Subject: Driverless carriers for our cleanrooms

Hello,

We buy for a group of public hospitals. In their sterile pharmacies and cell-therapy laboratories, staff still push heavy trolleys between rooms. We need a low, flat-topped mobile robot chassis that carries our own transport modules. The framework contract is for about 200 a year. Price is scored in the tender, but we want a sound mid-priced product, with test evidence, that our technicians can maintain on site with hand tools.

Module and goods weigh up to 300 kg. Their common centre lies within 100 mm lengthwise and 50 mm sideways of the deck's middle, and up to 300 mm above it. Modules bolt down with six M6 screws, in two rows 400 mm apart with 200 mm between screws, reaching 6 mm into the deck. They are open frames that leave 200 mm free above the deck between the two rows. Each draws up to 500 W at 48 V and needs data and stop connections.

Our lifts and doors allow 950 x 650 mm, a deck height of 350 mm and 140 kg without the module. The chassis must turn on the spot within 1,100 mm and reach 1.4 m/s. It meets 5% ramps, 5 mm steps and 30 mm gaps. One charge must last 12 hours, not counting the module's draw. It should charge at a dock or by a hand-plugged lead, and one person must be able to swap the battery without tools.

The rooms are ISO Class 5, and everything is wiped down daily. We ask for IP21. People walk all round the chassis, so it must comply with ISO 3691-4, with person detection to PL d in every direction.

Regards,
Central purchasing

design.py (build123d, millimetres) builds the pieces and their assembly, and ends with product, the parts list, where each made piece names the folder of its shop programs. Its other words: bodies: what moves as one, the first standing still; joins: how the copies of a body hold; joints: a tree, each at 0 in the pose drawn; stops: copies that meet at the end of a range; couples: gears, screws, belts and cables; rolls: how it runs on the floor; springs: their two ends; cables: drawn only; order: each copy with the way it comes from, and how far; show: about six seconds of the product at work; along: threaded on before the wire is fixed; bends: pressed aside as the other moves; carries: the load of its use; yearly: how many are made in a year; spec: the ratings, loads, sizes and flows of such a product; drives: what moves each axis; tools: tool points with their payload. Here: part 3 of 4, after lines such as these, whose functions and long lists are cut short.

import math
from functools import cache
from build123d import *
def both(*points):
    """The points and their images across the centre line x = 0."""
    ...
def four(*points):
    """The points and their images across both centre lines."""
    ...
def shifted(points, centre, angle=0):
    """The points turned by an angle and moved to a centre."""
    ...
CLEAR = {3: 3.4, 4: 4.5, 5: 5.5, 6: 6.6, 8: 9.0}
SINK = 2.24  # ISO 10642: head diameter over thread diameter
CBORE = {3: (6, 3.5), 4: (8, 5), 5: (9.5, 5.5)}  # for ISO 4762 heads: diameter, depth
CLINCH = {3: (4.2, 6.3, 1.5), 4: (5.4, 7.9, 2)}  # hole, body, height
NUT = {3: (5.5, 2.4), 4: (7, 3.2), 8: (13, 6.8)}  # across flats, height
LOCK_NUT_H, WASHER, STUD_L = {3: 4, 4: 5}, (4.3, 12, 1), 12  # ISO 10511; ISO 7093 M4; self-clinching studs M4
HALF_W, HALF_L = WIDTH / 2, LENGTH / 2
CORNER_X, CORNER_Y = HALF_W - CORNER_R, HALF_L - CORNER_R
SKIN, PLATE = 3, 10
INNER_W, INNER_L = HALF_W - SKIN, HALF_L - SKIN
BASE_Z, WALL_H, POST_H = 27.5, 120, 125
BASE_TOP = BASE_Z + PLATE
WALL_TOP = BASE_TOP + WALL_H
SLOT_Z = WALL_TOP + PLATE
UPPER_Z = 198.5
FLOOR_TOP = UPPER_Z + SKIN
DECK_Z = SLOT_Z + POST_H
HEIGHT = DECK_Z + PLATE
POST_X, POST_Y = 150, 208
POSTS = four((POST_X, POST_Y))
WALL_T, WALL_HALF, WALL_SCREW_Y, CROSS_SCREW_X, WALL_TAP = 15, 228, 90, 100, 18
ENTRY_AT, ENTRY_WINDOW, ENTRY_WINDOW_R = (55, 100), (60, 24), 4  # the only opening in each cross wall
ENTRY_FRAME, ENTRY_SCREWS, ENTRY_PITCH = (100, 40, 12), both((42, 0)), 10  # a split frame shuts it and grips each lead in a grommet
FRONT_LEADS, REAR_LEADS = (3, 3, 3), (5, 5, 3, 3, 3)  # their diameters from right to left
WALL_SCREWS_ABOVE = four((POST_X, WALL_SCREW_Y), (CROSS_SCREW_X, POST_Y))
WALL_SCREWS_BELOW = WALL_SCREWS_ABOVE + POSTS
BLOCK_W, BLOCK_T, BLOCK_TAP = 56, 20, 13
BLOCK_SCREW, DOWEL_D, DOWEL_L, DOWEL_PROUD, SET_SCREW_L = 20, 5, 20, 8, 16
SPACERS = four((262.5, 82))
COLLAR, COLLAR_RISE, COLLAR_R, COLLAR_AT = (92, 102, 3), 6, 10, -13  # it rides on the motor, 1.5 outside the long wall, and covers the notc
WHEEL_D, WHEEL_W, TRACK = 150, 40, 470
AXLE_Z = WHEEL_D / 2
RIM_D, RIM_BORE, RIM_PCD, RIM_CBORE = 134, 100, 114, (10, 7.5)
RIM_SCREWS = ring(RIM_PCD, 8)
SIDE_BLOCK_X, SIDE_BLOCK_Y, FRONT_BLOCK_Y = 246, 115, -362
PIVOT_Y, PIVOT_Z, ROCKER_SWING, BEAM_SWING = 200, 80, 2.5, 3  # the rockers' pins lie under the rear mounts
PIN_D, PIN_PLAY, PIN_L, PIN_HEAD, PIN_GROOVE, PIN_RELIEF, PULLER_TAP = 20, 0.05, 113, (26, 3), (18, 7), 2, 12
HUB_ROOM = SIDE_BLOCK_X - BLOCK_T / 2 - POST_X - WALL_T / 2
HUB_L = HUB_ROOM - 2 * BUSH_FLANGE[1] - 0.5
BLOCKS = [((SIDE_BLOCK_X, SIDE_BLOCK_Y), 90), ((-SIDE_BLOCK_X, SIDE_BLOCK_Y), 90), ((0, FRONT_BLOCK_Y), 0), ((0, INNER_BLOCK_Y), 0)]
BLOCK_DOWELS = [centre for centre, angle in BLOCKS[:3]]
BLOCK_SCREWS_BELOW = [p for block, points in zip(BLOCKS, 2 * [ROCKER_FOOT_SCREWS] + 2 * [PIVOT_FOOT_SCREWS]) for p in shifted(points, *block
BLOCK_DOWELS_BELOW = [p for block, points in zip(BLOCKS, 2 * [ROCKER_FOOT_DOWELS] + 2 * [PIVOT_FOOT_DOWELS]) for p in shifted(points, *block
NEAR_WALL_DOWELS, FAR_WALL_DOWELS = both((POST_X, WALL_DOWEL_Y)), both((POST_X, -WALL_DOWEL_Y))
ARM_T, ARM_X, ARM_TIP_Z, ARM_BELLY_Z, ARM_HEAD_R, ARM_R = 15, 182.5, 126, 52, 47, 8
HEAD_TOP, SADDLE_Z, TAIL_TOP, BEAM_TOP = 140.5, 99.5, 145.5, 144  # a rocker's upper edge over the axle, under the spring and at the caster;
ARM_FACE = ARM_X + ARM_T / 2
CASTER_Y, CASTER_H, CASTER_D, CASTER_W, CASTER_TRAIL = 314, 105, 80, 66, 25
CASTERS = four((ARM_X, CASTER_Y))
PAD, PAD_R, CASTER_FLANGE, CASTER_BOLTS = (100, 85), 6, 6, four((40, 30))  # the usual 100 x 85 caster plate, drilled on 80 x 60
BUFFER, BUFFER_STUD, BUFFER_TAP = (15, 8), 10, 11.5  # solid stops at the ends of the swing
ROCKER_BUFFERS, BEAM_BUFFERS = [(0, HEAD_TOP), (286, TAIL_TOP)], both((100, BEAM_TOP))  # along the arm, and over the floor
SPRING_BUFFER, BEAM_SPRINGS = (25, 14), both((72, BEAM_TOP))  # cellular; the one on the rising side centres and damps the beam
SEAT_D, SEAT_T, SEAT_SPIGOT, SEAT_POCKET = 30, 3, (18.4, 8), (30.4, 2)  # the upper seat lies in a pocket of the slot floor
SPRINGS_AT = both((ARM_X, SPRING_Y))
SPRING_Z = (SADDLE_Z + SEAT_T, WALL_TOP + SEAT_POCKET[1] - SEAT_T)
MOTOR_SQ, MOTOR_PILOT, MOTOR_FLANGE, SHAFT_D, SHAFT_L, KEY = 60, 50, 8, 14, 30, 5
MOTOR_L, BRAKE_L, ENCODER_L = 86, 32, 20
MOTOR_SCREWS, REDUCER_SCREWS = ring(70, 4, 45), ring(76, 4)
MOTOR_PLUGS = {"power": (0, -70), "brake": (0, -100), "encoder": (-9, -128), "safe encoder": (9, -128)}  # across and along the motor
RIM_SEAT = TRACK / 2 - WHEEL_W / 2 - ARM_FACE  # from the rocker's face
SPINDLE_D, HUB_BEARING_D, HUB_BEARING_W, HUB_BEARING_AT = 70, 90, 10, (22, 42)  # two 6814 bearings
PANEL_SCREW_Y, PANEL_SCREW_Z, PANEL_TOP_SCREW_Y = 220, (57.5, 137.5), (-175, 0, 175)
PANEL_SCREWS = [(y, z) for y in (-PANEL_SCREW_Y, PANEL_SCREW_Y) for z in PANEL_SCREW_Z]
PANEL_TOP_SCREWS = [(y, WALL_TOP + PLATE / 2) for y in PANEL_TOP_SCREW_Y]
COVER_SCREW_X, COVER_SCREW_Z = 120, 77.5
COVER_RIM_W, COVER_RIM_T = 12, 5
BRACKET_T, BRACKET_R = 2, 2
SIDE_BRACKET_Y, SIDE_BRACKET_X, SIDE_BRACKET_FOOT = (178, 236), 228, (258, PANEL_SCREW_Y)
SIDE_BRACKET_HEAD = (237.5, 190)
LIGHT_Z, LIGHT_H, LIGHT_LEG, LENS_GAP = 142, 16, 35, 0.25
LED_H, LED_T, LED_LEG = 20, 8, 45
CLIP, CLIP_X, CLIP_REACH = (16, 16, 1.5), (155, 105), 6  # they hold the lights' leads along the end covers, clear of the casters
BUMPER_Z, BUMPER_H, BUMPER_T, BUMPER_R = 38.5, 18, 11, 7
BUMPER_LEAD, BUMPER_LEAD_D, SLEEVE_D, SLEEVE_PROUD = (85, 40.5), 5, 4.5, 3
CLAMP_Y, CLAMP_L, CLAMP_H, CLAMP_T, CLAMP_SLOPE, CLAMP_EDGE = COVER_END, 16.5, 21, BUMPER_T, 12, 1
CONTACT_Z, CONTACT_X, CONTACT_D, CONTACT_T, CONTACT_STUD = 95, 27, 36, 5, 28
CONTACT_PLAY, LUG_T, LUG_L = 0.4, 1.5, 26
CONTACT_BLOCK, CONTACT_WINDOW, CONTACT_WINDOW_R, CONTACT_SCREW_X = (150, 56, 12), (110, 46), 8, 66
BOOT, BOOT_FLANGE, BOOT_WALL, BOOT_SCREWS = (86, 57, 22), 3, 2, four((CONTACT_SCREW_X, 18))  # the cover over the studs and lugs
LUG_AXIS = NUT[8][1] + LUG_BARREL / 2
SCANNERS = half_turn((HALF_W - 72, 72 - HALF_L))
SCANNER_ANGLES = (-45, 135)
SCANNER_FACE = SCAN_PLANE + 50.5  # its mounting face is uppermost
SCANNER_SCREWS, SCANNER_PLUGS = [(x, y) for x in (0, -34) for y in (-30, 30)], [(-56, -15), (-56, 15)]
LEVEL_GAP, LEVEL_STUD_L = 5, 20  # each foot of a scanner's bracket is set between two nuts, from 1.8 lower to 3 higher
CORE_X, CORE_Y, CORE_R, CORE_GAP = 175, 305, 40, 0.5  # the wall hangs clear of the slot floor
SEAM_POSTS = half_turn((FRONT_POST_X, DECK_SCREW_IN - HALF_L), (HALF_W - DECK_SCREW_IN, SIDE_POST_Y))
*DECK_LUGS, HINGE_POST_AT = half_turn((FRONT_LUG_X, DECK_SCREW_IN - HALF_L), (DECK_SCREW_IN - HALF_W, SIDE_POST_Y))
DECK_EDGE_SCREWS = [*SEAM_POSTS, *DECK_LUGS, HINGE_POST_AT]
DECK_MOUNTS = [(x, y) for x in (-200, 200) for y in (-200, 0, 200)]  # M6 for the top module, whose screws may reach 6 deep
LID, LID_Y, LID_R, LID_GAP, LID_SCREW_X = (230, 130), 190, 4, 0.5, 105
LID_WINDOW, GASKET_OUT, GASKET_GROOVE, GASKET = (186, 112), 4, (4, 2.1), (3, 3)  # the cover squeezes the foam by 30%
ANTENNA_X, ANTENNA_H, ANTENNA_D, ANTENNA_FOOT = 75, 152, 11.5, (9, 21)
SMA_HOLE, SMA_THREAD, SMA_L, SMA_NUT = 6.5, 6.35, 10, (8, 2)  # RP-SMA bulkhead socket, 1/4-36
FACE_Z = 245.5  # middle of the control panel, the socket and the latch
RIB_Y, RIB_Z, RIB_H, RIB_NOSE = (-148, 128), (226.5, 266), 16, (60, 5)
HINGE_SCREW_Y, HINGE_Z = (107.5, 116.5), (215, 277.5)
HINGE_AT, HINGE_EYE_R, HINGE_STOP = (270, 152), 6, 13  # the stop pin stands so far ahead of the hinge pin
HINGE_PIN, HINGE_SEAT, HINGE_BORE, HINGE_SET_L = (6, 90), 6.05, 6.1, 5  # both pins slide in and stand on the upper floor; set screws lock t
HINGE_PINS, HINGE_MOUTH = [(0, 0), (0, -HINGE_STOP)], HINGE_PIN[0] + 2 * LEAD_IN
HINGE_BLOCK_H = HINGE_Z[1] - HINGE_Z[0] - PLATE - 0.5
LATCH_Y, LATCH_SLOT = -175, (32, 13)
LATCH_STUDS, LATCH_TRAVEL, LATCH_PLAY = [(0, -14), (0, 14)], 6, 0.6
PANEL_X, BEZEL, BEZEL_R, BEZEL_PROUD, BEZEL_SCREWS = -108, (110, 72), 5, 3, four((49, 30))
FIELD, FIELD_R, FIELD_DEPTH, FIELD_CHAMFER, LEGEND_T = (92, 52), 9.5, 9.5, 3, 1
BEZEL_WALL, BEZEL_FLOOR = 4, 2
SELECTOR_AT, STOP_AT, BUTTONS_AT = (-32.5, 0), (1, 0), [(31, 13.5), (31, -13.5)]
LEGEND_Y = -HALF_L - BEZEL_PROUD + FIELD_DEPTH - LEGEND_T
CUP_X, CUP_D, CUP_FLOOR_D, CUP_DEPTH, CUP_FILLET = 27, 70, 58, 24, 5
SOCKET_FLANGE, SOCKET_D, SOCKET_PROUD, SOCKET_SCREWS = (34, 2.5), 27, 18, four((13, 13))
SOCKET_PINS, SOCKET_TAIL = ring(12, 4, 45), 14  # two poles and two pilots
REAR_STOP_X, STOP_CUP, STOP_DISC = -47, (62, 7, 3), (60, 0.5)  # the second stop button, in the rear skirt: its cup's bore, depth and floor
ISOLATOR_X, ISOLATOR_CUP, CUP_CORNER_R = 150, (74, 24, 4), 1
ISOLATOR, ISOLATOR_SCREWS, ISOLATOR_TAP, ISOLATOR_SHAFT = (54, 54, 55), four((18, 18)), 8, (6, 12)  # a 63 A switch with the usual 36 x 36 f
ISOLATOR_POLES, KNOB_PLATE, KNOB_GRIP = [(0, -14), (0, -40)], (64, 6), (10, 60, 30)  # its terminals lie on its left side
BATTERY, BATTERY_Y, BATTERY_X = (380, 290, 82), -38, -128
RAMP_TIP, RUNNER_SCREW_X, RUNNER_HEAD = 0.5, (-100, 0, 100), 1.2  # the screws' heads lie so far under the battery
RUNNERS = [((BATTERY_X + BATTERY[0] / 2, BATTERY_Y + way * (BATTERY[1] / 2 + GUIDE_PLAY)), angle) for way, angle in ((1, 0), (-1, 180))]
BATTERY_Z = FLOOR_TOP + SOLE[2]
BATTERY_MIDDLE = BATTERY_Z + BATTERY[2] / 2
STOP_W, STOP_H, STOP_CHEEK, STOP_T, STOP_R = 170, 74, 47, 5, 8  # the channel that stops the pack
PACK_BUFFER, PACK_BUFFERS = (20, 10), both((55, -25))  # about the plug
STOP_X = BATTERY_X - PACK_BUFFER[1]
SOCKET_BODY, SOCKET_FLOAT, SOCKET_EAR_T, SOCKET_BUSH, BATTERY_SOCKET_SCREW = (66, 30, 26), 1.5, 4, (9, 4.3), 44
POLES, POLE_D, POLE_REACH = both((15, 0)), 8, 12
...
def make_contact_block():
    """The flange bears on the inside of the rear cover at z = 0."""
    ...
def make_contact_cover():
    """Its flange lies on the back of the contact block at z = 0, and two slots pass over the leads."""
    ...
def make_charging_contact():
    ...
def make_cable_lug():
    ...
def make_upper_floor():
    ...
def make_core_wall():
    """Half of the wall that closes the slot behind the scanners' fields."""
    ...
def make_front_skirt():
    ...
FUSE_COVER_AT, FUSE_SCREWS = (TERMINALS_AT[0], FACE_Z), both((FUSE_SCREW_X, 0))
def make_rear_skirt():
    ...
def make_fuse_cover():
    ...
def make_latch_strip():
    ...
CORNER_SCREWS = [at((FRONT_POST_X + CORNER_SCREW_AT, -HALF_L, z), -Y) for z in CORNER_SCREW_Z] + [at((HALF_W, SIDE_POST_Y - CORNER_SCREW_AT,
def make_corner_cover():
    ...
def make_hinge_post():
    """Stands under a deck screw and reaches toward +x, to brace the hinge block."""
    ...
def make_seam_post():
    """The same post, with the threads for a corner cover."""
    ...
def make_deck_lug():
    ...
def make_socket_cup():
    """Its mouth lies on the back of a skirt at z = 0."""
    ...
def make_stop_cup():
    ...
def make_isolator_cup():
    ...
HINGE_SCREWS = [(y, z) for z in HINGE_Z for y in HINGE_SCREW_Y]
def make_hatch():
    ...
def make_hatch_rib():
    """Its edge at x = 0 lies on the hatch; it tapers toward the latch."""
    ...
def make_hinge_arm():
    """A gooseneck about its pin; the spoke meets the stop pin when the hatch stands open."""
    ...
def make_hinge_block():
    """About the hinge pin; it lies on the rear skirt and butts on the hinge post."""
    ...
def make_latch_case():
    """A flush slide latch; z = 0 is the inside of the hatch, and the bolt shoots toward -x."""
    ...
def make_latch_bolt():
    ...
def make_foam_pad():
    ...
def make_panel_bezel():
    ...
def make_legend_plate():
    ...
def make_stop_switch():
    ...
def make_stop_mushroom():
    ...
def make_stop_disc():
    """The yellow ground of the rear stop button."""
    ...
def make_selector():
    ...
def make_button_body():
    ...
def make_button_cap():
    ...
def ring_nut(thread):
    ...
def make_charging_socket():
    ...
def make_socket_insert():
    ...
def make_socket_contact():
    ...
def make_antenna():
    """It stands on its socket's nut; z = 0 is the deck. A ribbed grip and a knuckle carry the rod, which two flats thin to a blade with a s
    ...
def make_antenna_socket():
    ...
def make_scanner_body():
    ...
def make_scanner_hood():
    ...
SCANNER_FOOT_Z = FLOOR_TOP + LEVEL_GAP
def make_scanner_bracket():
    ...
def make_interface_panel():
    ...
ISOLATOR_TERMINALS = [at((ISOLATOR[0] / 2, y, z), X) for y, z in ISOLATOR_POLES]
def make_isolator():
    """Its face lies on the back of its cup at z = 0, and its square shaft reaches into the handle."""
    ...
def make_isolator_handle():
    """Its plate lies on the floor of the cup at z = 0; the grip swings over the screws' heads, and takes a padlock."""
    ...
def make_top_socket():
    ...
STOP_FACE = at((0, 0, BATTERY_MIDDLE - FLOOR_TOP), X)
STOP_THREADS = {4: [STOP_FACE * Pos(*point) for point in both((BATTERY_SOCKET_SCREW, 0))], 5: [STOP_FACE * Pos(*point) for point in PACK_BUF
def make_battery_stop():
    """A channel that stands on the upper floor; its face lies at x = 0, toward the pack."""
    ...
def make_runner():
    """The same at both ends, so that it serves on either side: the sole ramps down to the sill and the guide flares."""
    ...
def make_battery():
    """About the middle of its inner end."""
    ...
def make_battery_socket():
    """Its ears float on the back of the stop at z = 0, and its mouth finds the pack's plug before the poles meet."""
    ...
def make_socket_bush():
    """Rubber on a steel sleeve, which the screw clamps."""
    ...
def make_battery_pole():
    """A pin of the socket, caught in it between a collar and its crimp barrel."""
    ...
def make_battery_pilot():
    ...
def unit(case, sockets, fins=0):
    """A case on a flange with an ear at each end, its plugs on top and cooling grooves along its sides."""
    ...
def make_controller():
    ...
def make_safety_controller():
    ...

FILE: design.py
@cache
def make_ethernet_switch():
    return unit(SWITCH, SWITCH_PLUGS)


@cache
def make_wifi_client():
    return unit(WIFI, WIFI_PLUGS)


@cache
def make_charge_diode():
    return unit(DIODE, DIODE_PLUGS, fins=2)


@cache
def make_safety_module():
    return unit(MODULE, MODULE_PLUGS)


@cache
def make_chopper():
    return unit(CHOPPER, CHOPPER_PLUGS, fins=4)


COUPLING_INLETS = [at((x, COUPLING[1] / 2, COUPLING[2] / 2), Y) for x, _ in COUPLING_WAYS[0].values()]
COUPLING_OUTLETS = above(COUPLING_WAYS[0].values(), COUPLING[2] + COUPLING_PLUG_H)


def coupling_nose():
    """The plug's keyed nose, in its place in the socket."""
    with BuildSketch(Plane.XY.offset(COUPLING[2])) as plan:
        Rectangle(COUPLING[0] - 10, COUPLING[1] - 10)
        chamfer(plan.vertices().group_by(Axis.X)[0], 5)
    return plan.sketch


@cache
def make_coupling_socket():
    with BuildPart() as socket:
        add(unit(COUPLING, {}))
        plugs(COUPLING_INLETS)
        extrude(coupling_nose(), -COUPLING[2] / 2, mode=Mode.SUBTRACT)
    return socket.part


@cache
def make_coupling_plug():
    with BuildPart() as plug:
        with BuildSketch(Plane.XY.offset(COUPLING[2])):
            RectangleRounded(*COUPLING[:2], 3)
        extrude(amount=COUPLING_PLUG_H)
        extrude(coupling_nose(), 1 - COUPLING[2] / 2)
        plugs(COUPLING_OUTLETS)
    return plug.part


@cache
def make_servo_drive():
    return unit(DRIVE, DRIVE_PLUGS, fins=4)


@cache
def make_converter():
    return unit(CONVERTER, CONVERTER_PLUGS, fins=4)


@cache
def make_contactor():
    return unit(CONTACTOR, CONTACTOR_PLUGS)


FUSE_SEATS = [at((x, TERMINALS[1] / 2, FUSE_ROW_Z), Y) for x, _ in FUSE_WAYS.values()]
MAIN_FUSE_SEAT = at((0, TERMINALS[1] / 2, MAIN_FUSE_Z), Y)
MAIN_FUSE_THREADS = [MAIN_FUSE_SEAT * Pos(*point) for point in MAIN_FUSE_SCREWS]


@cache
def make_terminal_strip():
    """The cables plug in on top; every fuse faces +y, toward the window in the rear skirt."""
    with BuildPart() as strip:
        add(unit(TERMINALS, TERMINAL_WAYS))
        with Locations((0, TERMINALS[1] / 2)):
            Box(TERMINALS[0] - 6, *FUSE_WALL, align=(Align.CENTER, Align.MAX, Align.MIN))
        with Locations(*[seat * Pos(*point) for seat in FUSE_SEATS for point in BLADES]):
            Box(*BLADE, align=UNDER, mode=Mode.SUBTRACT)
        drill(MAIN_FUSE_THREADS, 5, MAIN_FUSE_TAP)
    return strip.part


@cache
def make_blade_fuse():
    with BuildPart() as fuse:
        Box(*BLADE_FUSE, align=ON_BASE)
        with Locations(*BLADES):
            Box(*BLADE, align=UNDER)
    return fuse.part


@cache
def make_main_fuse():
    with BuildPart() as fuse:
        Box(*MAIN_FUSE_STRIP, align=ON_BASE)
        Box(*MAIN_FUSE, align=ON_BASE)
        drill(above(MAIN_FUSE_SCREWS, MAIN_FUSE_STRIP[2]), CLEAR[5], MAIN_FUSE_STRIP[2])
    return fuse.part


@cache
def make_cable_duct():
    """A slotted wiring duct, along x."""
    length, width, height = DUCT
    with BuildPart() as duct:
        Box(*DUCT, align=ON_BASE)
        with Locations((0, 0, height)):
            Box(length, width - 2 * DUCT_WALL, height - DUCT_WALL, align=UNDER, mode=Mode.SUBTRACT)
            with GridLocations(DUCT_PITCH, 0, DUCT_SLOTS, 1):
                Box(DUCT_SLOT[0], width, DUCT_SLOT[1], align=UNDER, mode=Mode.SUBTRACT)
        drill(above(DUCT_SCREWS, DUCT_WALL), CLEAR[4], DUCT_WALL)
    return duct.part


@cache
def make_duct_lid():
    """It clips over the top of the duct at z = 0."""
    with BuildPart() as lid:
        with Locations((0, 0, DUCT_WALL)):
            Box(DUCT[0], DUCT[1] + 2 * DUCT_WALL, DUCT_LIP + DUCT_WALL, align=UNDER)
        Box(*DUCT[:2], DUCT_LIP, align=UNDER, mode=Mode.SUBTRACT)
    return lid.part


@cache
def make_distribution_board():
    with BuildPart() as board:
        with BuildSketch():
            RectangleRounded(*BOARD[:2], BOARD_R)
            with Locations(*BOARD_SCREWS):
                Circle(BOARD_HOLE / 2, mode=Mode.SUBTRACT)
        extrude(amount=BOARD[2])
    return board.part


@cache
def make_standoff():
    with BuildPart() as standoff:
        with BuildSketch():
            RegularPolygon(NUT[3][0] / 2, 6, major_radius=False)
        extrude(amount=STANDOFF_H)
        Cylinder(1.5, 6, align=UNDER)
        drill(above([(0, 0)], STANDOFF_H), 3, 7)
    return standoff.part


@cache
def make_speaker():
    """It faces down, through the holes in the upper floor."""
    with BuildPart() as speaker:
        with BuildSketch():
            RectangleRounded(SPEAKER_SQ, SPEAKER_SQ, 7)
            with Locations(*SPEAKER_SCREWS):
                Circle(CLEAR[4] / 2, mode=Mode.SUBTRACT)
        extrude(amount=UNIT_FLANGE)
        revolve(turned((0, 1), (30, 1), (30, 5), (18, 16), (20, 16), (20, SPEAKER_H), (0, SPEAKER_H)), Axis.Z)
        revolve(turned((0, 0), (27, 0), (8, 11), (0, 9)), Axis.Z, mode=Mode.SUBTRACT)
        plugs(above([(0, 0)], SPEAKER_H))
    return speaker.part


# ---- Fasteners
def hex_socket(size, top, depth):
    with BuildSketch() as key:
        RegularPolygon(size / 2, 6, major_radius=False)
    extrude(Plane.XY.offset(top) * key.sketch, -depth, mode=Mode.SUBTRACT)


def shank(size, length):
    return [(0, -length), (0.4 * size, -length), (size / 2, 0.1 * size - length)]


@cache
def flat_screw(size, length):
    """ISO 10642."""
    with BuildPart() as screw:
        revolve(turned(*shank(size, length), (size / 2, (1 - SINK) * size / 2), (SINK * size / 2, 0), (0, 0)), Axis.Z)
        hex_socket({3: 2, 4: 2.5, 5: 3, 6: 4, 8: 5}[size], 0, 0.44 * size)
    return screw.part


@cache
def cap_screw(size, length):
    """ISO 4762."""
    head = {3: 5.5, 4: 7, 5: 8.5, 8: 13}[size] / 2
    with BuildPart() as screw:
        revolve(turned(*shank(size, length), (size / 2, 0), (head, 0), (head, 0.9 * size), (0.9 * head, size), (0, size)), Axis.Z)
        hex_socket({3: 2.5, 4: 3, 5: 4, 8: 6}[size], size, 0.55 * size)
    return screw.part


@cache
def button_screw(size, length):
    """ISO 7380."""
    head, height = 0.95 * size, 0.55 * size
    with BuildPart() as screw:
        with BuildSketch(Plane.XZ):
            with BuildLine():
                Polyline((0.4 * head, height), (0, height), *shank(size, length), (size / 2, 0), (head, 0), (head, 0.15 * height))
                RadiusArc((head, 0.15 * height), (0.4 * head, height), -1.1 * size)
            make_face()
        revolve(axis=Axis.Z)
        hex_socket({3: 2, 4: 2.5, 5: 3}[size] * 0.95, height, 0.35 * size)
    return screw.part


@cache
def set_screw(size, length):
    """ISO 4026."""
    with BuildPart() as screw:
        revolve(turned(*shank(size, length), (size / 2, 0), (0, 0)), Axis.Z)
        hex_socket(size / 2, 0, 0.6 * size)
    return screw.part


@cache
def dowel(size, length):
    """ISO 2338, or ISO 8734 if hardened."""
    with BuildPart() as pin:
        Cylinder(size / 2, length, align=ON_BASE)
        chamfer(pin.edges().filter_by(GeomType.CIRCLE), 0.1 * size)
    return pin.part


@cache
def hex_nut(size, flats, height):
    """ISO 4032."""
    with BuildPart() as nut:
        with BuildSketch():
            RegularPolygon(flats / 2, 6, major_radius=False)
            Circle(size / 2, mode=Mode.SUBTRACT)
        extrude(amount=height)
    return nut.part


@cache
def lock_nut(size):
    """ISO 10511."""
    flats, height = NUT[size]
    with BuildPart() as nut:
        add(hex_nut(size, flats, height))
        revolve(turned((size / 2, height), (0.47 * flats, height), (0.4 * flats, LOCK_NUT_H[size]), (size / 2, LOCK_NUT_H[size])), Axis.Z)
    return nut.part


@cache
def make_washer():
    with BuildPart() as washer:
        Cylinder(WASHER[1] / 2, WASHER[2], align=ON_BASE)
        drill(below([(0, 0)], 0), WASHER[0], WASHER[2])
    return washer.part


@cache
def clinch_nut(size):
    hole, body, height = CLINCH[size]
    with BuildPart() as nut:
        revolve(turned((size / 2, -0.9), (hole / 2, -0.9), (hole / 2, 0), (body / 2, 0), (body / 2, height), (size / 2, height)), Axis.Z)
    return nut.part


@cache
def plain_stud(size, length):
    with BuildPart() as part:
        Cylinder(size / 2, length, align=ON_BASE)
        chamfer(part.edges().sort_by(Axis.Z)[-1], 0.12 * size)
    return part.part


# ---- Places
FLIP = Rot(180, 0, 0)
ENDS = [Rot(0, 0, 0), Rot(0, 0, 180)]
SIDES = (1, -1)  # left, right
PIVOTS = [at((side * (SIDE_BLOCK_X + BLOCK_T / 2), PIVOT_Y, PIVOT_Z), side * X) for side in SIDES] + [at((0, FRONT_BLOCK_Y - BLOCK_T / 2, PIVOT_Z), -Y)]
HUBS = [pivot * Pos(0, 0, -BLOCK_T - HUB_ROOM / 2) for pivot in PIVOTS]
BLOCK_PLACES = [Location((*centre, BASE_TOP), (0, 0, angle)) for centre, angle in BLOCKS]
BUFFER_PLACES = [Pos(side * ARM_X, y, z) for side in SIDES for y, z in ROCKER_BUFFERS] + [Pos(x, -CASTER_Y, z) for x, z in BEAM_BUFFERS]
ENTRIES = [at((ENTRY_AT[0], way * (POST_Y + WALL_T / 2), ENTRY_AT[1]), way * Y) for way in (-1, 1)]
CASTER_PLACES = above(CASTERS, 0)
AXLES = [at((side * ARM_FACE, 0, AXLE_Z), side * X, side * Y) for side in SIDES]
MOTORS = [axle * Pos(0, 0, -ARM_T) for axle in AXLES]
WHEELS = [axle * Pos(0, 0, RIM_SEAT + WHEEL_W / 2) for axle in AXLES]
PANELS = [end * at((INNER_W, 0, 0), X) for end in ENDS]
END_BRACKETS = [end * Pos(x, -INNER_L, BASE_TOP) for end in ENDS for x in (-COVER_SCREW_X, COVER_SCREW_X)]
CLIPS = [end * at((side * x, -INNER_L, LIGHT_Z), Y) for end in ENDS for side in SIDES for x in CLIP_X]
CONTACT_PLACE = at((0, INNER_L, CONTACT_Z), Y)
CONTACT_BACKS = [CONTACT_PLACE * Pos(x, y, -CONTACT_BLOCK[2]) * FLIP for x, y in both((CONTACT_X, 0))]
CONTACT_COVER_PLACE = CONTACT_PLACE * Pos(0, 0, -CONTACT_BLOCK[2]) * FLIP
SCANNER_PLACES = [Location((*centre, SCANNER_FACE), (0, 0, angle)) for centre, angle in zip(SCANNERS, SCANNER_ANGLES)]
BEZEL_PLACE, LEGEND_PLACE = at((PANEL_X, -HALF_L, FACE_Z), -Y), at((PANEL_X, LEGEND_Y, FACE_Z), -Y)
BEHIND_LEGEND = Pos(0, 0, -LEGEND_T - BEZEL_FLOOR) * FLIP
SOCKET_PLACE = at((CUP_X, CUP_DEPTH - HALF_L, FACE_Z), -Y)
LATCH_PLACE = at((INNER_W, LATCH_Y, FACE_Z), X)
KNOB_PLACE, STOP_CUP_PLACE = (at((x, HALF_L - cup[1], FACE_Z), Y) for x, cup in ((ISOLATOR_X, ISOLATOR_CUP), (REAR_STOP_X, STOP_CUP)))
ISOLATOR_PLACE = KNOB_PLACE * Pos(0, 0, -ISOLATOR_CUP[2])
STOP_BUTTONS = [LEGEND_PLACE * Pos(*STOP_AT), STOP_CUP_PLACE * Pos(0, 0, STOP_DISC[1])]
LARGE_RING_NUTS = [*[LEGEND_PLACE * Pos(*centre) * BEHIND_LEGEND for centre in (SELECTOR_AT, STOP_AT)], STOP_CUP_PLACE * Pos(0, 0, -STOP_CUP[2]) * FLIP]
FUSE_COVER_PLACE = at((FUSE_COVER_AT[0], HALF_L, FACE_Z), Y)
RUNNER_PLACES = [Location((*centre, FLOOR_TOP), (0, 0, angle)) for centre, angle in RUNNERS]
STOP_PLACE = Pos(STOP_X, BATTERY_Y, FLOOR_TOP)
BATTERY_SOCKET_PLACE = STOP_PLACE * STOP_FACE * Pos(0, 0, -STOP_T)
SOCKET_MOUNTS = [BATTERY_SOCKET_PLACE * place for place in below(both((BATTERY_SOCKET_SCREW, 0)), 0)]
TOP_SOCKET_PLACES = [Pos(x, LID_Y + y, FLOOR_TOP + INTERFACE_H) for x, y in TOP_SOCKETS.values()]
UNDER_INTERFACE = Pos(0, 0, -BRACKET_T) * FLIP
ALONG_Y = Rot(0, 0, 90)
CONTROLLER_PLACE, SAFETY_PLACE, TERMINALS_PLACE = above([CONTROLLER_AT, SAFETY_AT, TERMINALS_AT], FLOOR_TOP)
SWITCH_PLACE, WIFI_PLACE, DUCT_PLACE, *DIODE_PLACES = (Pos(*centre, FLOOR_TOP) * ALONG_Y for centre in (SWITCH_AT, WIFI_AT, DUCT_AT, *DIODES_AT))
FUSE_PLACES = [TERMINALS_PLACE * seat for seat in FUSE_SEATS]
CONTACTOR_PLACES = [*[Pos(*centre, FLOOR_TOP) * ALONG_Y for centre in STOP_CONTACTORS_AT], Pos(*DOCK_CONTACTOR_AT, BASE_TOP)]
COUPLING_PLACES = above(COUPLINGS_AT, SLOT_Z)
MODULE_PLACE, CHOPPER_PLACE = above([MODULE_AT, CHOPPER_AT], BASE_TOP)
CONVERTER_PLACE = Pos(*CONVERTER_AT, BASE_TOP) * ALONG_Y
BOARD_PLACE = Pos(*BOARD_AT, BASE_TOP + STANDOFF_H)

if __name__ == "__main__":
    assembly = Compound(children=[
        Pos(0, 0, BASE_Z) * make_base_plate(),  # Base plate-1
        *[end * Pos(0, 0, BASE_Z) * make_well_floor() for end in ENDS],  # Well floor
        *[at((side * POST_X - WALL_T / 2, 0, BASE_TOP), X) * make_long_wall() for side in SIDES],  # Long wall
        *[at((0, y + WALL_T / 2, BASE_TOP), -Y) * make_cross_wall() for y in (-POST_Y, POST_Y)],  # Cross wall
        ENTRIES[0] * cable_entry(FRONT_LEADS),  # Front cable entry-1
        ENTRIES[1] * cable_entry(REAR_LEADS),  # Rear cable entry-1
        *[place * screw * cap_screw(4, 20) for place in ENTRIES for screw in above(ENTRY_SCREWS, ENTRY_FRAME[2])],  # Entry screw
        *[place * make_rocker_block() for place in BLOCK_PLACES[:2]],  # Rocker block
        *[place * make_pivot_block() for place in BLOCK_PLACES[2:]],  # Pivot block
        *[place * dowel(DOWEL_D, DOWEL_L) for place in above(BLOCK_DOWELS_BELOW + NEAR_WALL_DOWELS + FAR_WALL_DOWELS, BASE_TOP - DOWEL_PROUD)],  # Dowel
        *[place * dowel(DOWEL_D, DOWEL_L) for place in above(BLOCK_DOWELS, WALL_TOP + DOWEL_PROUD - DOWEL_L)],  # Dowel
        *[place * make_spacer() for place in above(SPACERS, BASE_TOP)],  # Spacer
        *[place * flat_screw(6, 25) for place in below(WALL_SCREWS_BELOW, BASE_Z) + above(WALL_SCREWS_ABOVE, SLOT_Z)],  # Wall screw
        *[place * flat_screw(5, 20) for place in below(BLOCK_SCREWS_BELOW + SPACERS, BASE_Z)],  # Block screw
        *[place * cap_screw(5, 16) for place in above(SLOT_FLOOR_CBORES[5], SLOT_Z - CBORE[5][1])],  # Block head screw
        Pos(0, 0, WALL_TOP) * make_slot_floor(),  # Slot floor-1
        *[place * make_post_foot() for place in above(POSTS, SLOT_Z)],  # Post foot
        *[place * make_core_post() for place in above(POSTS, FLOOR_TOP)],  # Core post
        Pos(0, 0, DECK_Z) * make_deck(),  # Deck-1
        *[place * flat_screw(8, 25) for place in above(POSTS, HEIGHT)],  # Deck screw
        *[place * cap_screw(4, 16) for place in above(DECK_EDGE_SCREWS, HEIGHT - CBORE[4][1])],  # Deck edge screw
        *[place * make_deck_insert() for place in above(DECK_MOUNTS, DECK_Z)],  # Deck insert
        Pos(0, LID_Y, HEIGHT - SKIN - GASKET_GROOVE[1]) * make_gasket(),  # Gasket-1
        Pos(0, LID_Y, HEIGHT - SKIN) * make_deck_cover(),  # Deck cover-1
        *[place * flat_screw(4, 10) for place in above(both((LID_SCREW_X, LID_Y)), HEIGHT)],  # Deck cover screw
        *[place * make_antenna_socket() for place in above(both((ANTENNA_X, LID_Y)), HEIGHT - SKIN)],  # Antenna socket
        *[place * hex_nut(SMA_THREAD, *SMA_NUT) for place in above(both((ANTENNA_X, LID_Y)), HEIGHT)],  # Antenna nut
        *[place * make_antenna() for place in above(both((ANTENNA_X, LID_Y)), HEIGHT)],  # Antenna

        *[at((side * ARM_X - ARM_T / 2, 0, 0), X) * make_rocker_arm() for side in SIDES],  # Rocker arm
        at((0, ARM_T / 2 - CASTER_Y, 0), -Y) * make_front_beam(),  # Front beam-1
        *[place * make_pivot_hub() for place in HUBS],  # Pivot hub
        *[place * way * Pos(0, 0, HUB_L / 2) * make_bush() for place in HUBS for way in (Pos(), FLIP)],  # Bush
        *[place * make_pivot_pin() for place in PIVOTS],  # Pivot pin
        *[pivot * Pos(0, 0, -BLOCK_T / 2) * at((PIN_GROOVE[0] / 2 + SET_SCREW_L, 0, 0), X) * set_screw(6, SET_SCREW_L) for pivot in PIVOTS],  # Set screw
        *[place * buffer(*BUFFER) for place in BUFFER_PLACES],  # Buffer
        *[Pos(x, -CASTER_Y, z) * buffer(*SPRING_BUFFER) for x, z in BEAM_SPRINGS],  # Spring buffer
        *[place * make_rocker_spring() for place in above(SPRINGS_AT, SPRING_Z[0])],  # Rocker spring
        *[place * make_spring_seat() for place in above(SPRINGS_AT, SADDLE_Z) + below(SPRINGS_AT, SPRING_Z[1] + SEAT_T)],  # Spring seat
        *[place * cap_screw(5, 20) for place in above(SPRINGS_AT, SADDLE_Z + SEAT_H)],  # Seat screw
        *[place * Pos(0, 0, CASTER_H) * make_caster_pad() for place in CASTER_PLACES],  # Caster pad
        *[place * make_caster_plate() for place in CASTER_PLACES],  # Caster plate
        *[place * make_caster_fork() for place in CASTER_PLACES],  # Caster fork
        *[at((x, y + CASTER_TRAIL, CASTER_D / 2), side * X) * make_caster_wheel() for x, y in CASTERS for side in SIDES],  # Caster wheel
        *[place * bolt * cap_screw(8, 16) for place in CASTER_PLACES for bolt in below(CASTER_BOLTS, CASTER_H - CASTER_FLANGE)],  # Caster screw

        *[place * make_motor_housing() for place in MOTORS],  # Motor housing
        *[place * make_motor_stator() for place in MOTORS],  # Motor stator
        *[place * make_motor_rotor() for place in MOTORS],  # Motor rotor
        *[place * Pos(0, 0, z) * make_motor_bearing() for place in MOTORS for z in (-12, 3 - MOTOR_L)],  # Motor bearing
        *[place * make_motor_brake() for place in MOTORS],  # Motor brake
        *[place * make_motor_encoder() for place in MOTORS],  # Motor encoder
        *[place * screw * cap_screw(5, 20) for place in MOTORS for screw in below(MOTOR_SCREWS, -MOTOR_FLANGE)],  # Motor screw
        *[place * Pos(0, 0, COLLAR_AT - COLLAR[2]) * make_motor_collar() for place in MOTORS],  # Motor collar
        *[place * make_reducer_carrier() for place in AXLES],  # Reducer carrier
        *[place * make_reducer_sun() for place in AXLES],  # Reducer sun
        *[place * make_reducer_hub() for place in AXLES],  # Reducer hub
        *[place * Pos(0, 0, z) * make_hub_bearing() for place in AXLES for z in HUB_BEARING_AT],  # Hub bearing
        *[place * make_hub_seal() for place in AXLES],  # Hub seal
        *[place * screw * cap_screw(8, 25) for place in MOTORS for screw in below(REDUCER_SCREWS, 0)],  # Reducer screw
        *[place * make_wheel_rim() for place in WHEELS],  # Wheel rim
        *[place * make_tread() for place in WHEELS],  # Tread
        *[place * screw * cap_screw(5, 40) for place in WHEELS for screw in above(RIM_SCREWS, WHEEL_W / 2 - RIM_CBORE[1])],  # Rim screw

        *[Pos(0, 0, BASE_TOP + WALL_H / 2) * way * make_side_bracket() for way in (FLIP, ENDS[1], ENDS[0], Rot(0, 180, 0))],  # Side bracket
        *[place * clinch_nut(3) for place in below(four(SIDE_BRACKET_HEAD), WALL_TOP - BRACKET_T)],  # Bracket head nut
        *[place * clinch_nut(4) for place in above(four(SIDE_BRACKET_FOOT), BASE_TOP + BRACKET_T)],  # Bracket nut
        *[at((x, y, z), (-x, 0, 0)) * clinch_nut(4) for z in PANEL_SCREW_Z for x, y in four((INNER_W - BRACKET_T, PANEL_SCREW_Y))],  # Bracket nut
        *[place * at((0, BRACKET_T, COVER_SCREW_Z - BASE_TOP), Y) * clinch_nut(4) for place in END_BRACKETS],  # Bracket nut
        *[place * make_end_bracket() for place in END_BRACKETS],  # End bracket
        *[place * cap_screw(4, 10) for place in above(END_BRACKET_SCREWS, BASE_TOP + BRACKET_T)],  # Bracket screw
        *[place * flat_screw(4, 16) for place in below(four(SIDE_BRACKET_FOOT), BASE_Z)],  # Plate screw M4
        *[place * flat_screw(3, 16) for place in above(four(SIDE_BRACKET_HEAD), SLOT_Z)],  # Plate screw M3
        *[place * cap_screw(4, 10) for place in above(SLOT_FLOOR_CBORES[4], SLOT_Z - CBORE[4][1])],  # Cover rim screw M4
        *[place * cap_screw(3, 12) for place in above(SLOT_FLOOR_CBORES[3], SLOT_Z - CBORE[3][1])],  # Cover rim screw M3
        *[place * make_side_panel() for place in PANELS],  # Side panel
        *[place * screw * flat_screw(4, 8) for place in PANELS for screw in above(PANEL_SCREWS, SKIN)],  # Cover screw
        *[end * screw * flat_screw(4, 8) for end in ENDS for screw in COVER_SCREWS],  # Cover screw
        *[place * screw * flat_screw(4, 12) for place in PANELS for screw in above(PANEL_TOP_SCREWS, SKIN)],  # Long cover screw
        *[ENDS[1] * screw * flat_screw(4, 12) for screw in CONTACT_SCREWS],  # Long cover screw
        ENDS[0] * make_front_cover(),  # Front cover-1
        ENDS[1] * make_rear_cover(),  # Rear cover-1
        *[end * Pos(0, 0, WALL_TOP - COVER_RIM_T) * make_cover_rim() for end in ENDS],  # Cover rim
        *[place * make_light_lens() for place in LIGHTS],  # Light lens
        *[place * make_led_strip() for place in LIGHTS],  # LED strip
        *[place * make_cable_clip() for place in CLIPS],  # Cable clip
        *[end * make_bumper_rail() for end in ENDS],  # Bumper rail

        *[end * make_bumper() for end in ENDS],  # Bumper
        *[end * at((side * HALF_W, -CLAMP_Y, BUMPER_Z), -Y, side * X) * make_bumper_clamp() for end in ENDS for side in SIDES],  # Bumper clamp
        *[end * screw * flat_screw(3, 8) for end in ENDS for screw in RAIL_SCREWS + CLAMP_SCREWS],  # Bumper screw
        CONTACT_PLACE * make_contact_block(),  # Contact block-1
        *[CONTACT_PLACE * place * make_charging_contact() for place in above(both((CONTACT_X, 0)), SKIN - CONTACT_T)],  # Charging contact
        *[place * Pos(0, 0, z) * hex_nut(8, *NUT[8]) for z in (0, NUT[8][1] + LUG_T) for place in CONTACT_BACKS],  # Contact nut
        *[place * Pos(0, 0, NUT[8][1]) * make_cable_lug() for place in CONTACT_BACKS],  # Cable lug
        CONTACT_COVER_PLACE * make_contact_cover(),  # Contact cover-1
        *[CONTACT_COVER_PLACE * place * cap_screw(4, 12) for place in above(BOOT_SCREWS, BOOT_FLANGE)],  # Contact cover screw

        Pos(0, 0, UPPER_Z) * make_upper_floor(),  # Upper floor-1
        *[end * Pos(0, 0, SLOT_Z + CORE_GAP) * make_core_wall() for end in ENDS],  # Core wall
        Pos() * make_front_skirt(),  # Front skirt-1
        Pos() * make_rear_skirt(),  # Rear skirt-1
        PANELS[0] * make_latch_strip(),  # Latch strip-1
        *[Location((x, y, FLOOR_TOP), (0, 0, angle)) * make_seam_post() for (x, y), angle in zip(SEAM_POSTS, (0, -90, 180, 90))],  # Seam post
        Location((*HINGE_POST_AT, FLOOR_TOP), (0, 0, -90)) * make_hinge_post(),  # Hinge post-1
        *[place * make_deck_lug() for place in above(DECK_LUGS, DECK_Z)],  # Deck lug
        SOCKET_PLACE * Pos(0, 0, CUP_DEPTH - SKIN) * make_socket_cup(),  # Socket cup-1
        STOP_CUP_PLACE * make_stop_cup(),  # Stop cup-1
        KNOB_PLACE * make_isolator_cup(),  # Isolator cup-1
        STOP_PLACE * make_battery_stop(),  # Battery stop-1
        Pos(*HINGE_AT, (sum(HINGE_Z) + HINGE_BLOCK_H) / 2) * make_hinge_block(),  # Hinge block-1
        *[place * clinch_nut(4) for place in below(FLOOR_NUTS, UPPER_Z)],  # Floor nut
        *[place * plain_stud(4, STUD_L) for place in above(FLOOR_STUDS, UPPER_Z)],  # Floor stud
        *[place * plain_stud(4, LEVEL_STUD_L) for place in above(SCANNER_FEET, UPPER_Z)],  # Levelling stud
        *[FUSE_COVER_PLACE * place * clinch_nut(4) for place in below(FUSE_SCREWS, -SKIN)],  # Skirt nut
        FUSE_COVER_PLACE * make_fuse_cover(),  # Fuse cover-1
        *[FUSE_COVER_PLACE * place * flat_screw(4, 10) for place in above(FUSE_SCREWS, SKIN)],  # Fuse cover screw
        *[end * make_corner_cover() for end in ENDS],  # Corner cover
        *[end * screw * flat_screw(4, 12) for end in ENDS for screw in CORNER_SCREWS],  # Corner screw

        PANELS[0] * make_hatch(),  # Hatch-1
        *[Pos(INNER_W, 0, z - SKIN / 2) * make_hatch_rib() for z in RIB_Z],  # Hatch rib
        *[Pos(*HINGE_AT, z - PLATE / 2) * make_hinge_arm() for z in HINGE_Z],  # Hinge arm
        *[PANELS[0] * screw * flat_screw(3, 10) for screw in above(HINGE_SCREWS, SKIN)],  # Hinge screw
        *[place * dowel(*HINGE_PIN) for place in above(shifted(HINGE_PINS, HINGE_AT), FLOOR_TOP)],  # Hinge pin
        *[at((x - HINGE_PIN[0] / 2 - HINGE_SET_L, y, sum(HINGE_Z) / 2), -X) * set_screw(4, HINGE_SET_L) for x, y in shifted(HINGE_PINS, HINGE_AT)],  # Hinge set screw
        LATCH_PLACE * make_latch_case(),  # Latch case-1
        LATCH_PLACE * make_latch_bolt(),  # Latch bolt-1
        *[LATCH_PLACE * place * plain_stud(3, 8) for place in below(LATCH_STUDS, 0)],  # Latch stud
        *[LATCH_PLACE * place * lock_nut(3) for place in below(LATCH_STUDS, -2)],  # Latch nut
        at((INNER_W, BATTERY_Y, BATTERY_MIDDLE), X) * make_foam_pad(),  # Hatch buffer-1

        BEZEL_PLACE * make_panel_bezel(),  # Panel bezel-1
        *[BEZEL_PLACE * place * button_screw(3, 12) for place in above(BEZEL_SCREWS, BEZEL_PROUD)],  # Bezel screw
        *[BEZEL_PLACE * place * lock_nut(3) for place in below(BEZEL_SCREWS, -SKIN)],  # Bezel nut
        LEGEND_PLACE * make_legend_plate(),  # Legend plate-1
        *[place * make_stop_switch() for place in STOP_BUTTONS],  # Stop switch
        *[place * make_stop_mushroom() for place in STOP_BUTTONS],  # Stop mushroom
        STOP_BUTTONS[1] * make_stop_disc(),  # Stop disc-1
        LEGEND_PLACE * Pos(*SELECTOR_AT) * make_selector(),  # Selector-1
        *[LEGEND_PLACE * Pos(*centre) * make_button_body() for centre in BUTTONS_AT],  # Button body
        *[LEGEND_PLACE * Pos(*centre) * make_button_cap() for centre in BUTTONS_AT],  # Button cap
        *[place * ring_nut(22) for place in LARGE_RING_NUTS],  # Ring nut M22
        *[LEGEND_PLACE * Pos(*centre) * BEHIND_LEGEND * ring_nut(16) for centre in BUTTONS_AT],  # Ring nut M16
        SOCKET_PLACE * make_charging_socket(),  # Charging socket-1
        SOCKET_PLACE * make_socket_insert(),  # Socket insert-1
        *[SOCKET_PLACE * place * make_socket_contact() for place in above(SOCKET_PINS, SOCKET_PROUD)],  # Socket contact
        *[SOCKET_PLACE * place * button_screw(3, 8) for place in above(SOCKET_SCREWS, SOCKET_FLANGE[1])],  # Socket screw
        ISOLATOR_PLACE * make_isolator(),  # Isolator-1
        KNOB_PLACE * make_isolator_handle(),  # Isolator handle-1
        *[KNOB_PLACE * place * button_screw(4, 16) for place in above(ISOLATOR_SCREWS, KNOB_PLATE[1])],  # Isolator screw

        *[place * make_scanner_body() for place in SCANNER_PLACES],  # Scanner body
        *[place * make_scanner_hood() for place in SCANNER_PLACES],  # Scanner hood
        *[Location((*centre, SCANNER_FOOT_Z), (0, 0, angle)) * make_scanner_bracket() for centre, angle in SCANNER_BRACKETS],  # Scanner bracket
        *[place * screw * button_screw(5, 10) for place in SCANNER_PLACES for screw in above(SCANNER_SCREWS, BRACKET_T)],  # Scanner screw
        *[place * hex_nut(4, *NUT[4]) for place in above(SCANNER_FEET, SCANNER_FOOT_Z - NUT[4][1])],  # Levelling nut
        *[place * lock_nut(4) for place in above(SCANNER_FEET, SCANNER_FOOT_Z + BRACKET_T)],  # Stud nut

        *[place * make_runner() for place in RUNNER_PLACES],  # Runner
        *[place * flat_screw(4, 10) for place in above(FLOOR_NUTS, BATTERY_Z - RUNNER_HEAD)],  # Runner screw
        Pos(BATTERY_X, BATTERY_Y, BATTERY_MIDDLE) * make_battery(),  # Battery-1
        *[STOP_PLACE * place * buffer(*PACK_BUFFER) for place in STOP_THREADS[5]],  # Pack buffer
        BATTERY_SOCKET_PLACE * make_battery_socket(),  # Battery socket-1
        *[BATTERY_SOCKET_PLACE * Pos(*pole) * make_battery_pole() for pole in POLES],  # Battery contact
        *[BATTERY_SOCKET_PLACE * Pos(*pilot) * make_battery_pilot() for pilot in PILOTS],  # Battery pilot
        *[place * make_socket_bush() for place in SOCKET_MOUNTS],  # Socket bush
        *[place * Pos(0, 0, SOCKET_BUSH[1]) * make_washer() for place in SOCKET_MOUNTS],  # Socket washer
        *[place * Pos(0, 0, SOCKET_BUSH[1] + WASHER[2]) * cap_screw(4, 10) for place in SOCKET_MOUNTS],  # Socket mount screw

        Pos(0, LID_Y, FLOOR_TOP) * make_interface_panel(),  # Interface panel-1
        *[place * make_top_socket() for place in TOP_SOCKET_PLACES],  # Top socket
        *[place * UNDER_INTERFACE * ring_nut(16) for place in TOP_SOCKET_PLACES],  # Ring nut M16
        CONTROLLER_PLACE * make_controller(),  # Controller-1
        SAFETY_PLACE * make_safety_controller(),  # Safety controller-1
        SWITCH_PLACE * make_ethernet_switch(),  # Ethernet switch-1
        WIFI_PLACE * make_wifi_client(),  # Wifi client-1
        DUCT_PLACE * make_cable_duct(),  # Cable duct-1
        DUCT_PLACE * Pos(0, 0, DUCT[2]) * make_duct_lid(),  # Duct lid-1
        *[place * make_charge_diode() for place in DIODE_PLACES],  # Charge diode
        Pos(*SPEAKER_AT, FLOOR_TOP) * make_speaker(),  # Speaker-1
        TERMINALS_PLACE * make_terminal_strip(),  # Terminal strip-1
        TERMINALS_PLACE * MAIN_FUSE_SEAT * make_main_fuse(),  # Main fuse-1
        *[TERMINALS_PLACE * place * Pos(0, 0, MAIN_FUSE_STRIP[2]) * button_screw(5, 8) for place in MAIN_FUSE_THREADS],  # Main fuse screw
        *[place * make_blade_fuse() for place in FUSE_PLACES[:4]],  # Power fuse
        FUSE_PLACES[4] * make_blade_fuse(),  # Top module fuse-1
        FUSE_PLACES[5] * make_blade_fuse(),  # Converter fuse-1
        *[place * make_contactor() for place in CONTACTOR_PLACES],  # Contactor
        *[place * lock_nut(4) for points, lift in ((INTERFACE_FEET, BRACKET_T), (UNIT_STUDS, UNIT_FLANGE), (DUCT_STUDS, DUCT_WALL)) for place in above(points, FLOOR_TOP + lift)],  # Stud nut
        *[place * make_coupling_socket() for place in COUPLING_PLACES],  # Coupling socket
        *[place * make_coupling_plug() for place in COUPLING_PLACES],  # Coupling plug
        *[place * make_servo_drive() for place in above(DRIVES_AT, BASE_TOP)],  # Servo drive
        MODULE_PLACE * make_safety_module(),  # Safety module-1
        CHOPPER_PLACE * make_chopper(),  # Chopper-1
        CONVERTER_PLACE * make_converter(),  # Converter-1
        *[place * cap_screw(4, 10) for place in above(UNIT_SCREWS, BASE_TOP + UNIT_FLANGE) + above(COUPLING_SCREWS, SLOT_Z + UNIT_FLANGE)],  # Unit screw
        Pos(*EARTH_AT, BASE_TOP) * cap_screw(4, 10),  # Earth screw-1
        *[place * make_standoff() for place in above(BASE_TAPS_M3, BASE_TOP)],  # Standoff
        BOARD_PLACE * make_distribution_board(),  # Distribution board-1
        *[BOARD_PLACE * place * cap_screw(3, 6) for place in above(BOARD_SCREWS, BOARD[2])],  # Board screw
    ])


# ---- Cables
BEND = 4  # cable diameters
RED, BLUE, ORANGE, DARK, SIGNAL, NETWORK, EARTH = (f"{colour} rubber" for colour in ("#b8231c", "#1f4fa8", "#e07818", "black", "#7d8085", "#2e8f5a", "#9bbd2a"))


def end(place, body="frame"):
    """Where a cable leaves a part, along the z of that place."""
    return body, place.position, place.z_axis.direction


def plugs_of(place, case, sockets):
    return {name: end(place * Pos(x, y, case[2] + PLUG_H)) for name, (x, y) in sockets.items()}


def cable(d, finish, start, finish_at, way):
    """The way is a row of straight runs: "z90" goes along z to 90, a bare "x" to the far end's x, "xy" straight to above it.

    Corners are bent to four diameters where there is room. The first bend moves with the part that the cable leaves.
    """
    corners = [start[1]]
    for step in way.split():
        point, value = list(corners[-1]), step.lstrip("xyz")
        for axis in map("xyz".index, step.removesuffix(value)):
            point[axis] = float(value) if value else list(finish_at[1])[axis]
        corners.append(Vector(*point))
    corners.append(finish_at[1])
    room = [(b - a).length / (1 if k in (0, len(corners) - 2) else 2) for k, (a, b) in enumerate(zip(corners, corners[1:]))]
    through = [(start[0], start[1], start[2])]
    for k, (before, corner, after) in enumerate(zip(corners, corners[1:], corners[2:])):
        radius, into, out = min(BEND * d, room[k], room[k + 1]), (corner - before).normalized(), (after - corner).normalized()
        for point, heading in ((corner - into * radius, into), (corner + (out - into) * radius * (1 - math.sqrt(0.5)), (into + out).normalized()), (corner + out * radius, out)):
            if min((point - through[-1][1]).length, (point - finish_at[1]).length) > 1:
                through.append(("frame" if k else start[0], point, heading))
    through.append((finish_at[0], finish_at[1], -finish_at[2]))
    return {"d": d, "finish": finish, "through": [[body, [round(v, 2) for v in point], [round(v, 3) for v in heading]] for body, point, heading in through]}


controller, safety = plugs_of(CONTROLLER_PLACE, CONTROLLER, CONTROLLER_PLUGS), plugs_of(SAFETY_PLACE, SAFETY, SAFETY_PLUGS)
switch, wifi = plugs_of(SWITCH_PLACE, SWITCH, SWITCH_PLUGS), plugs_of(WIFI_PLACE, WIFI, WIFI_PLUGS)
diode = [plugs_of(place, DIODE, DIODE_PLUGS) for place in DIODE_PLACES]
module = plugs_of(MODULE_PLACE, MODULE, MODULE_PLUGS)
converter, chopper = plugs_of(CONVERTER_PLACE, CONVERTER, CONVERTER_PLUGS), plugs_of(CHOPPER_PLACE, CHOPPER, CHOPPER_PLUGS)
terminal = plugs_of(TERMINALS_PLACE, TERMINALS, TERMINAL_WAYS)
drive = [plugs_of(place, DRIVE, DRIVE_PLUGS) for place in above(DRIVES_AT, BASE_TOP)]
contactor = [plugs_of(place, CONTACTOR, CONTACTOR_PLUGS) for place in CONTACTOR_PLACES]
upper, lower = ({name: end(place * plug * Pos(0, 0, PLUG_H)) for place, ways in zip(COUPLING_PLACES, COUPLING_WAYS) for name, plug in zip(ways, side)}
                for side in (COUPLING_OUTLETS, COUPLING_INLETS))
board = {name: end(BOARD_PLACE * Pos(x, y, BOARD[2] + 7)) for name, (x, y) in BOARD_PLUGS.items()}
motor = [{name: end(place * motor_plug(name) * Pos(0, 0, PLUG_H), f"{side} rocker") for name in MOTOR_PLUGS} for place, side in zip(MOTORS, ("left", "right"))]
scanner = [[end(place * plug) for plug in above(SCANNER_PLUGS, PLUG_H)] for place in SCANNER_PLACES]
battery = dict(zip(("plus", "minus", "enable", "bus"), [end(BATTERY_SOCKET_PLACE * plug) for plug in below(POLES + PILOT_PLUGS, -SOCKET_BODY[2] - PLUG_H)]))
isolator = [end(ISOLATOR_PLACE * place * Pos(0, 0, PLUG_H)) for place in ISOLATOR_TERMINALS]
top_socket = {name: end(place * at((0, -6.5, 5 - TOP_SOCKET_TAIL), -Y)) for name, place in zip(TOP_SOCKETS, TOP_SOCKET_PLACES)}
control = dict(zip(("selector", "stop", "on and off", "reset"), [end(LEGEND_PLACE * plug) for plug in below([SELECTOR_AT, STOP_AT, *BUTTONS_AT], -32)]))
rear_stop = end(STOP_BUTTONS[1] * below([(0, 0)], -32)[0])
charger = dict(zip(("pilots", "poles"), [end(SOCKET_PLACE * plug) for plug in below(both((5, 0)), -SOCKET_TAIL - 2)]))
lug = [end(place * at((0, LUG_L, LUG_AXIS), Y)) for place in CONTACT_BACKS]
light = [end(at((x, y, LIGHT_Z), (-x, 0, 0))) for x, y in four((CORNER_X - LED_LEG, INNER_L - CLIP_REACH))]
bumper = [end(way * BUMPER_EXIT * Pos(0, 0, SKIN + SLEEVE_PROUD)) for way in ENDS]
antenna = [end(place) for place in below(both((ANTENNA_X, LID_Y)), HEIGHT - SKIN - 10)]
speaker = end(Pos(*SPEAKER_AT, FLOOR_TOP + SPEAKER_H + PLUG_H))
earth_screw = end(Pos(*EARTH_AT, BASE_TOP + 4))

# Rails
#   48 V (39 to 54.6), 10 mm2: battery with its own fuse, main fuse of 50 A, isolator, terminal strip. Its blade fuses feed the converter (7.5 A,
#       0.75 mm2) and, behind contactors 1 and 2 in series, the top module (20 A, 2.5 mm2) and each servo drive (25 A, 2.5 mm2; a motor takes
#       10.5 A, 32 A peak).
#   Charging, 54.6 V 20 A, a fuse of 25 A a line, joins on the battery's side of the isolator. A diode in each line keeps the front socket and the
#       rear contacts dead. Contactor 3 is a second barrier in the dock's line: the safety module closes it only at standstill with torque off,
#       reads its mirror contact back, and gives no torque until it has opened.
#   24 V, 6 A: converter, distribution board. Its branches feed the controller (18 W), the safety controller with scanners and contactors 1
#       and 2 (19 W), the safety module with the brakes and contactor 3 (20 W), each drive's logic (4 W), the network (7 W) and the four lights.
# On and off
#   The upper button lies in the pack's monitored enable loop: a press has the pack precharge the rail and switch it on, a long press has it
#   warn the controller and switch off. The loop runs through two short pins, so the pack is off whenever its poles make or break.
#   The button's lamp has its own pair from the safety controller's supply terminals, and is lit while the 24 V rail is up.
#   A charger wakes an empty pack at the front socket. Charge, current, temperature and alarms go to the controller by CAN.
# Loads and inputs
#   Each motor: its servo drive. Each encoder: one output to that drive, the other to the safety module, from whose speeds and
#       directions the safety controller chooses the scanners' fields and limits the speed.
#   Each brake: its own tested two-pole output of the safety module, with fast demagnetising; nothing else can open it.
#   Scanners, the top module's stop loop, both stop buttons, selector, reset button and the charger's pilots: the safety controller.
#       Bumpers and the mirror contact of contactor 3: the safety module.
#   A scanner or a bumper has the drives brake on their motors at 0.7 m/s2, into the pack or the chopper. The safety module watches the ramp,
#       and at standstill, or at once if the ramp fails, takes torque off and lets the brakes close. The top module's loop opens with it.
#   Either stop button does the same, and then drops contactors 1 and 2, whose mirror contacts are read back. A plugged charger keeps torque off.
#   The selector only asks, in two channels, for the brakes to be opened for pushing by hand. The robot first stops on its ramp; at standstill,
#       with torque off and no stop pressed, the safety module opens them. It closes them again above 0.3 m/s, on a stop button or a bumper,
#       or if the channels differ, and keeps them closed until the selector has been turned back.
#   Speaker, lights and the top module's I/O, CAN and RS485: the controller. There is no fan.
# Every cable between the tiers parts at a coupling; "upper" and "lower" are the two ends of one of its ways.
# All that pass the pack lie in the duct. A motor's cables stand as free arches within the slot floor's window, and flex with its rocker.
CABLES = [
    cable(6, RED, battery["plus"], terminal["battery plus"], "x-267 y185 z286 x-110 y x"),  # battery plus to the main fuse
    cable(6, BLUE, battery["minus"], terminal["battery minus"], "x-267 z208 y205 z274 x-185 y x"),  # battery minus to the 0 V terminals
    cable(6, RED, terminal["to isolator"], isolator[0], "z284 x215 y330 z y"),  # to the isolator
    cable(6, RED, isolator[1], terminal["from isolator"], "x215 y300 z284 x y"),  # isolator to the 48 V terminals
    cable(6, RED, terminal["to contactors"], contactor[1]["out"], "z284 y x"),  # 48 V to contactor 2
    cable(6, RED, contactor[1]["in"], contactor[0]["in"], "z278 x"),  # contactor 2 to contactor 1
    cable(6, RED, contactor[0]["out"], terminal["switched"], "z278 y320 x155 y x"),  # switched 48 V back to the terminals
    cable(6, DARK, terminal["left drive"], upper["left drive"], "z280 x-252 y260 z230 y z282 x"),  # switched 48 V and 0 V to the left drive
    cable(6, DARK, lower["left drive"], drive[0]["supply"], "y x"),
    cable(6, DARK, terminal["right drive"], upper["right drive"], "z276 y210 z238 y145 z282 x-242 z232 y z270 x"),  # switched 48 V and 0 V to the right drive
    cable(6, DARK, lower["right drive"], drive[1]["supply"], "y x"),
    cable(6, DARK, terminal["top module"], top_socket["power"], "z272 y160 x z"),  # switched 48 V and 0 V to the top module
    cable(6, ORANGE, motor[0]["power"], drive[0]["power"], "z170 xy"),  # left motor, three phases and earth
    cable(6, ORANGE, motor[1]["power"], drive[1]["power"], "z165 xy"),  # right motor, three phases and earth
    cable(4, DARK, drive[0]["chopper"], chopper["left drive"], "z134 y25 x65 y x"),  # left drive to the chopper
    cable(4, DARK, drive[1]["chopper"], chopper["right drive"], "z138 y-85 x y"),  # right drive to the chopper

    cable(6, DARK, charger["poles"], diode[0]["in"], "y-345 x-95 z206 x-267 z260 y x"),  # charging by hand, both poles
    cable(6, DARK, diode[0]["out"], terminal["hand charger"], "z260 x-260 y135 x-120 z210 y335 z276 x y"),
    cable(5, RED, diode[1]["out"], terminal["dock plus"], "z268 x-256 z236 y150 x-60 y210 x z288 y"),  # the dock's diode to its fuse
    cable(5, RED, diode[1]["in"], upper["dock plus"], "z272 x-255 z238 y-195 x-195 z276 y x"),  # that diode to contactor 3
    cable(5, RED, lower["dock plus"], contactor[2]["in"], "y-175 z130 x10 y x"),
    cable(5, RED, contactor[2]["out"], lug[0], "z134 x45 z100 y300 z145 xy"),  # contactor 3 to the plus contact
    cable(5, BLUE, terminal["dock minus"], upper["dock minus"], "z286 x55 y150 x-264 z254 y-185 x-230 y-260 x y"),  # 0 V terminals to the minus contact
    cable(5, BLUE, lower["dock minus"], lug[1], "y-175 z146 y175 z100 x35 y280 z145 xy"),
    cable(4, DARK, terminal["converter"], upper["converter"], "z268 y315 x-252 y285 z224 y x-150 z250 x"),  # 48 V and 0 V to the converter
    cable(4, DARK, lower["converter"], converter["in"], "y-125 x-40 y x"),
    cable(3, EARTH, terminal["earth"], upper["earth"], "z264 y315 x-256 y280 z216 y-255 x z238 y"),  # bonds the upper shell to the frame
    cable(3, EARTH, lower["earth"], earth_screw, "y-185 z118 x y"),

    cable(4, DARK, converter["out"], board["in"], "z110 y130 x y"),  # 24 V and 0 V to the board
    cable(4, SIGNAL, board["controller"], lower["controller"], "z138 x80 y-175 z x"),  # 24 V up; light outputs down
    cable(4, SIGNAL, upper["controller"], controller["supply"], "z288 x-239 y-195 z236 y120 z280 y170 x y"),
    cable(3, DARK, board["safety"], lower["safety"], "z66 y-40 x50 z146 y-185 x z"),  # 24 V to the safety controller
    cable(3, DARK, upper["safety"], safety["supply"], "z264 x y"),
    cable(3, DARK, board["network"], lower["network"], "z158 y-100 x y-185 z"),  # 24 V to the Ethernet switch
    cable(3, DARK, upper["network"], switch["supply"], "z248 y-250 z228 x-239 y120 x z254 y"),
    cable(3, DARK, board["module"], module["supply"], "z102 x-20 y5 x y"),  # 24 V to the safety module
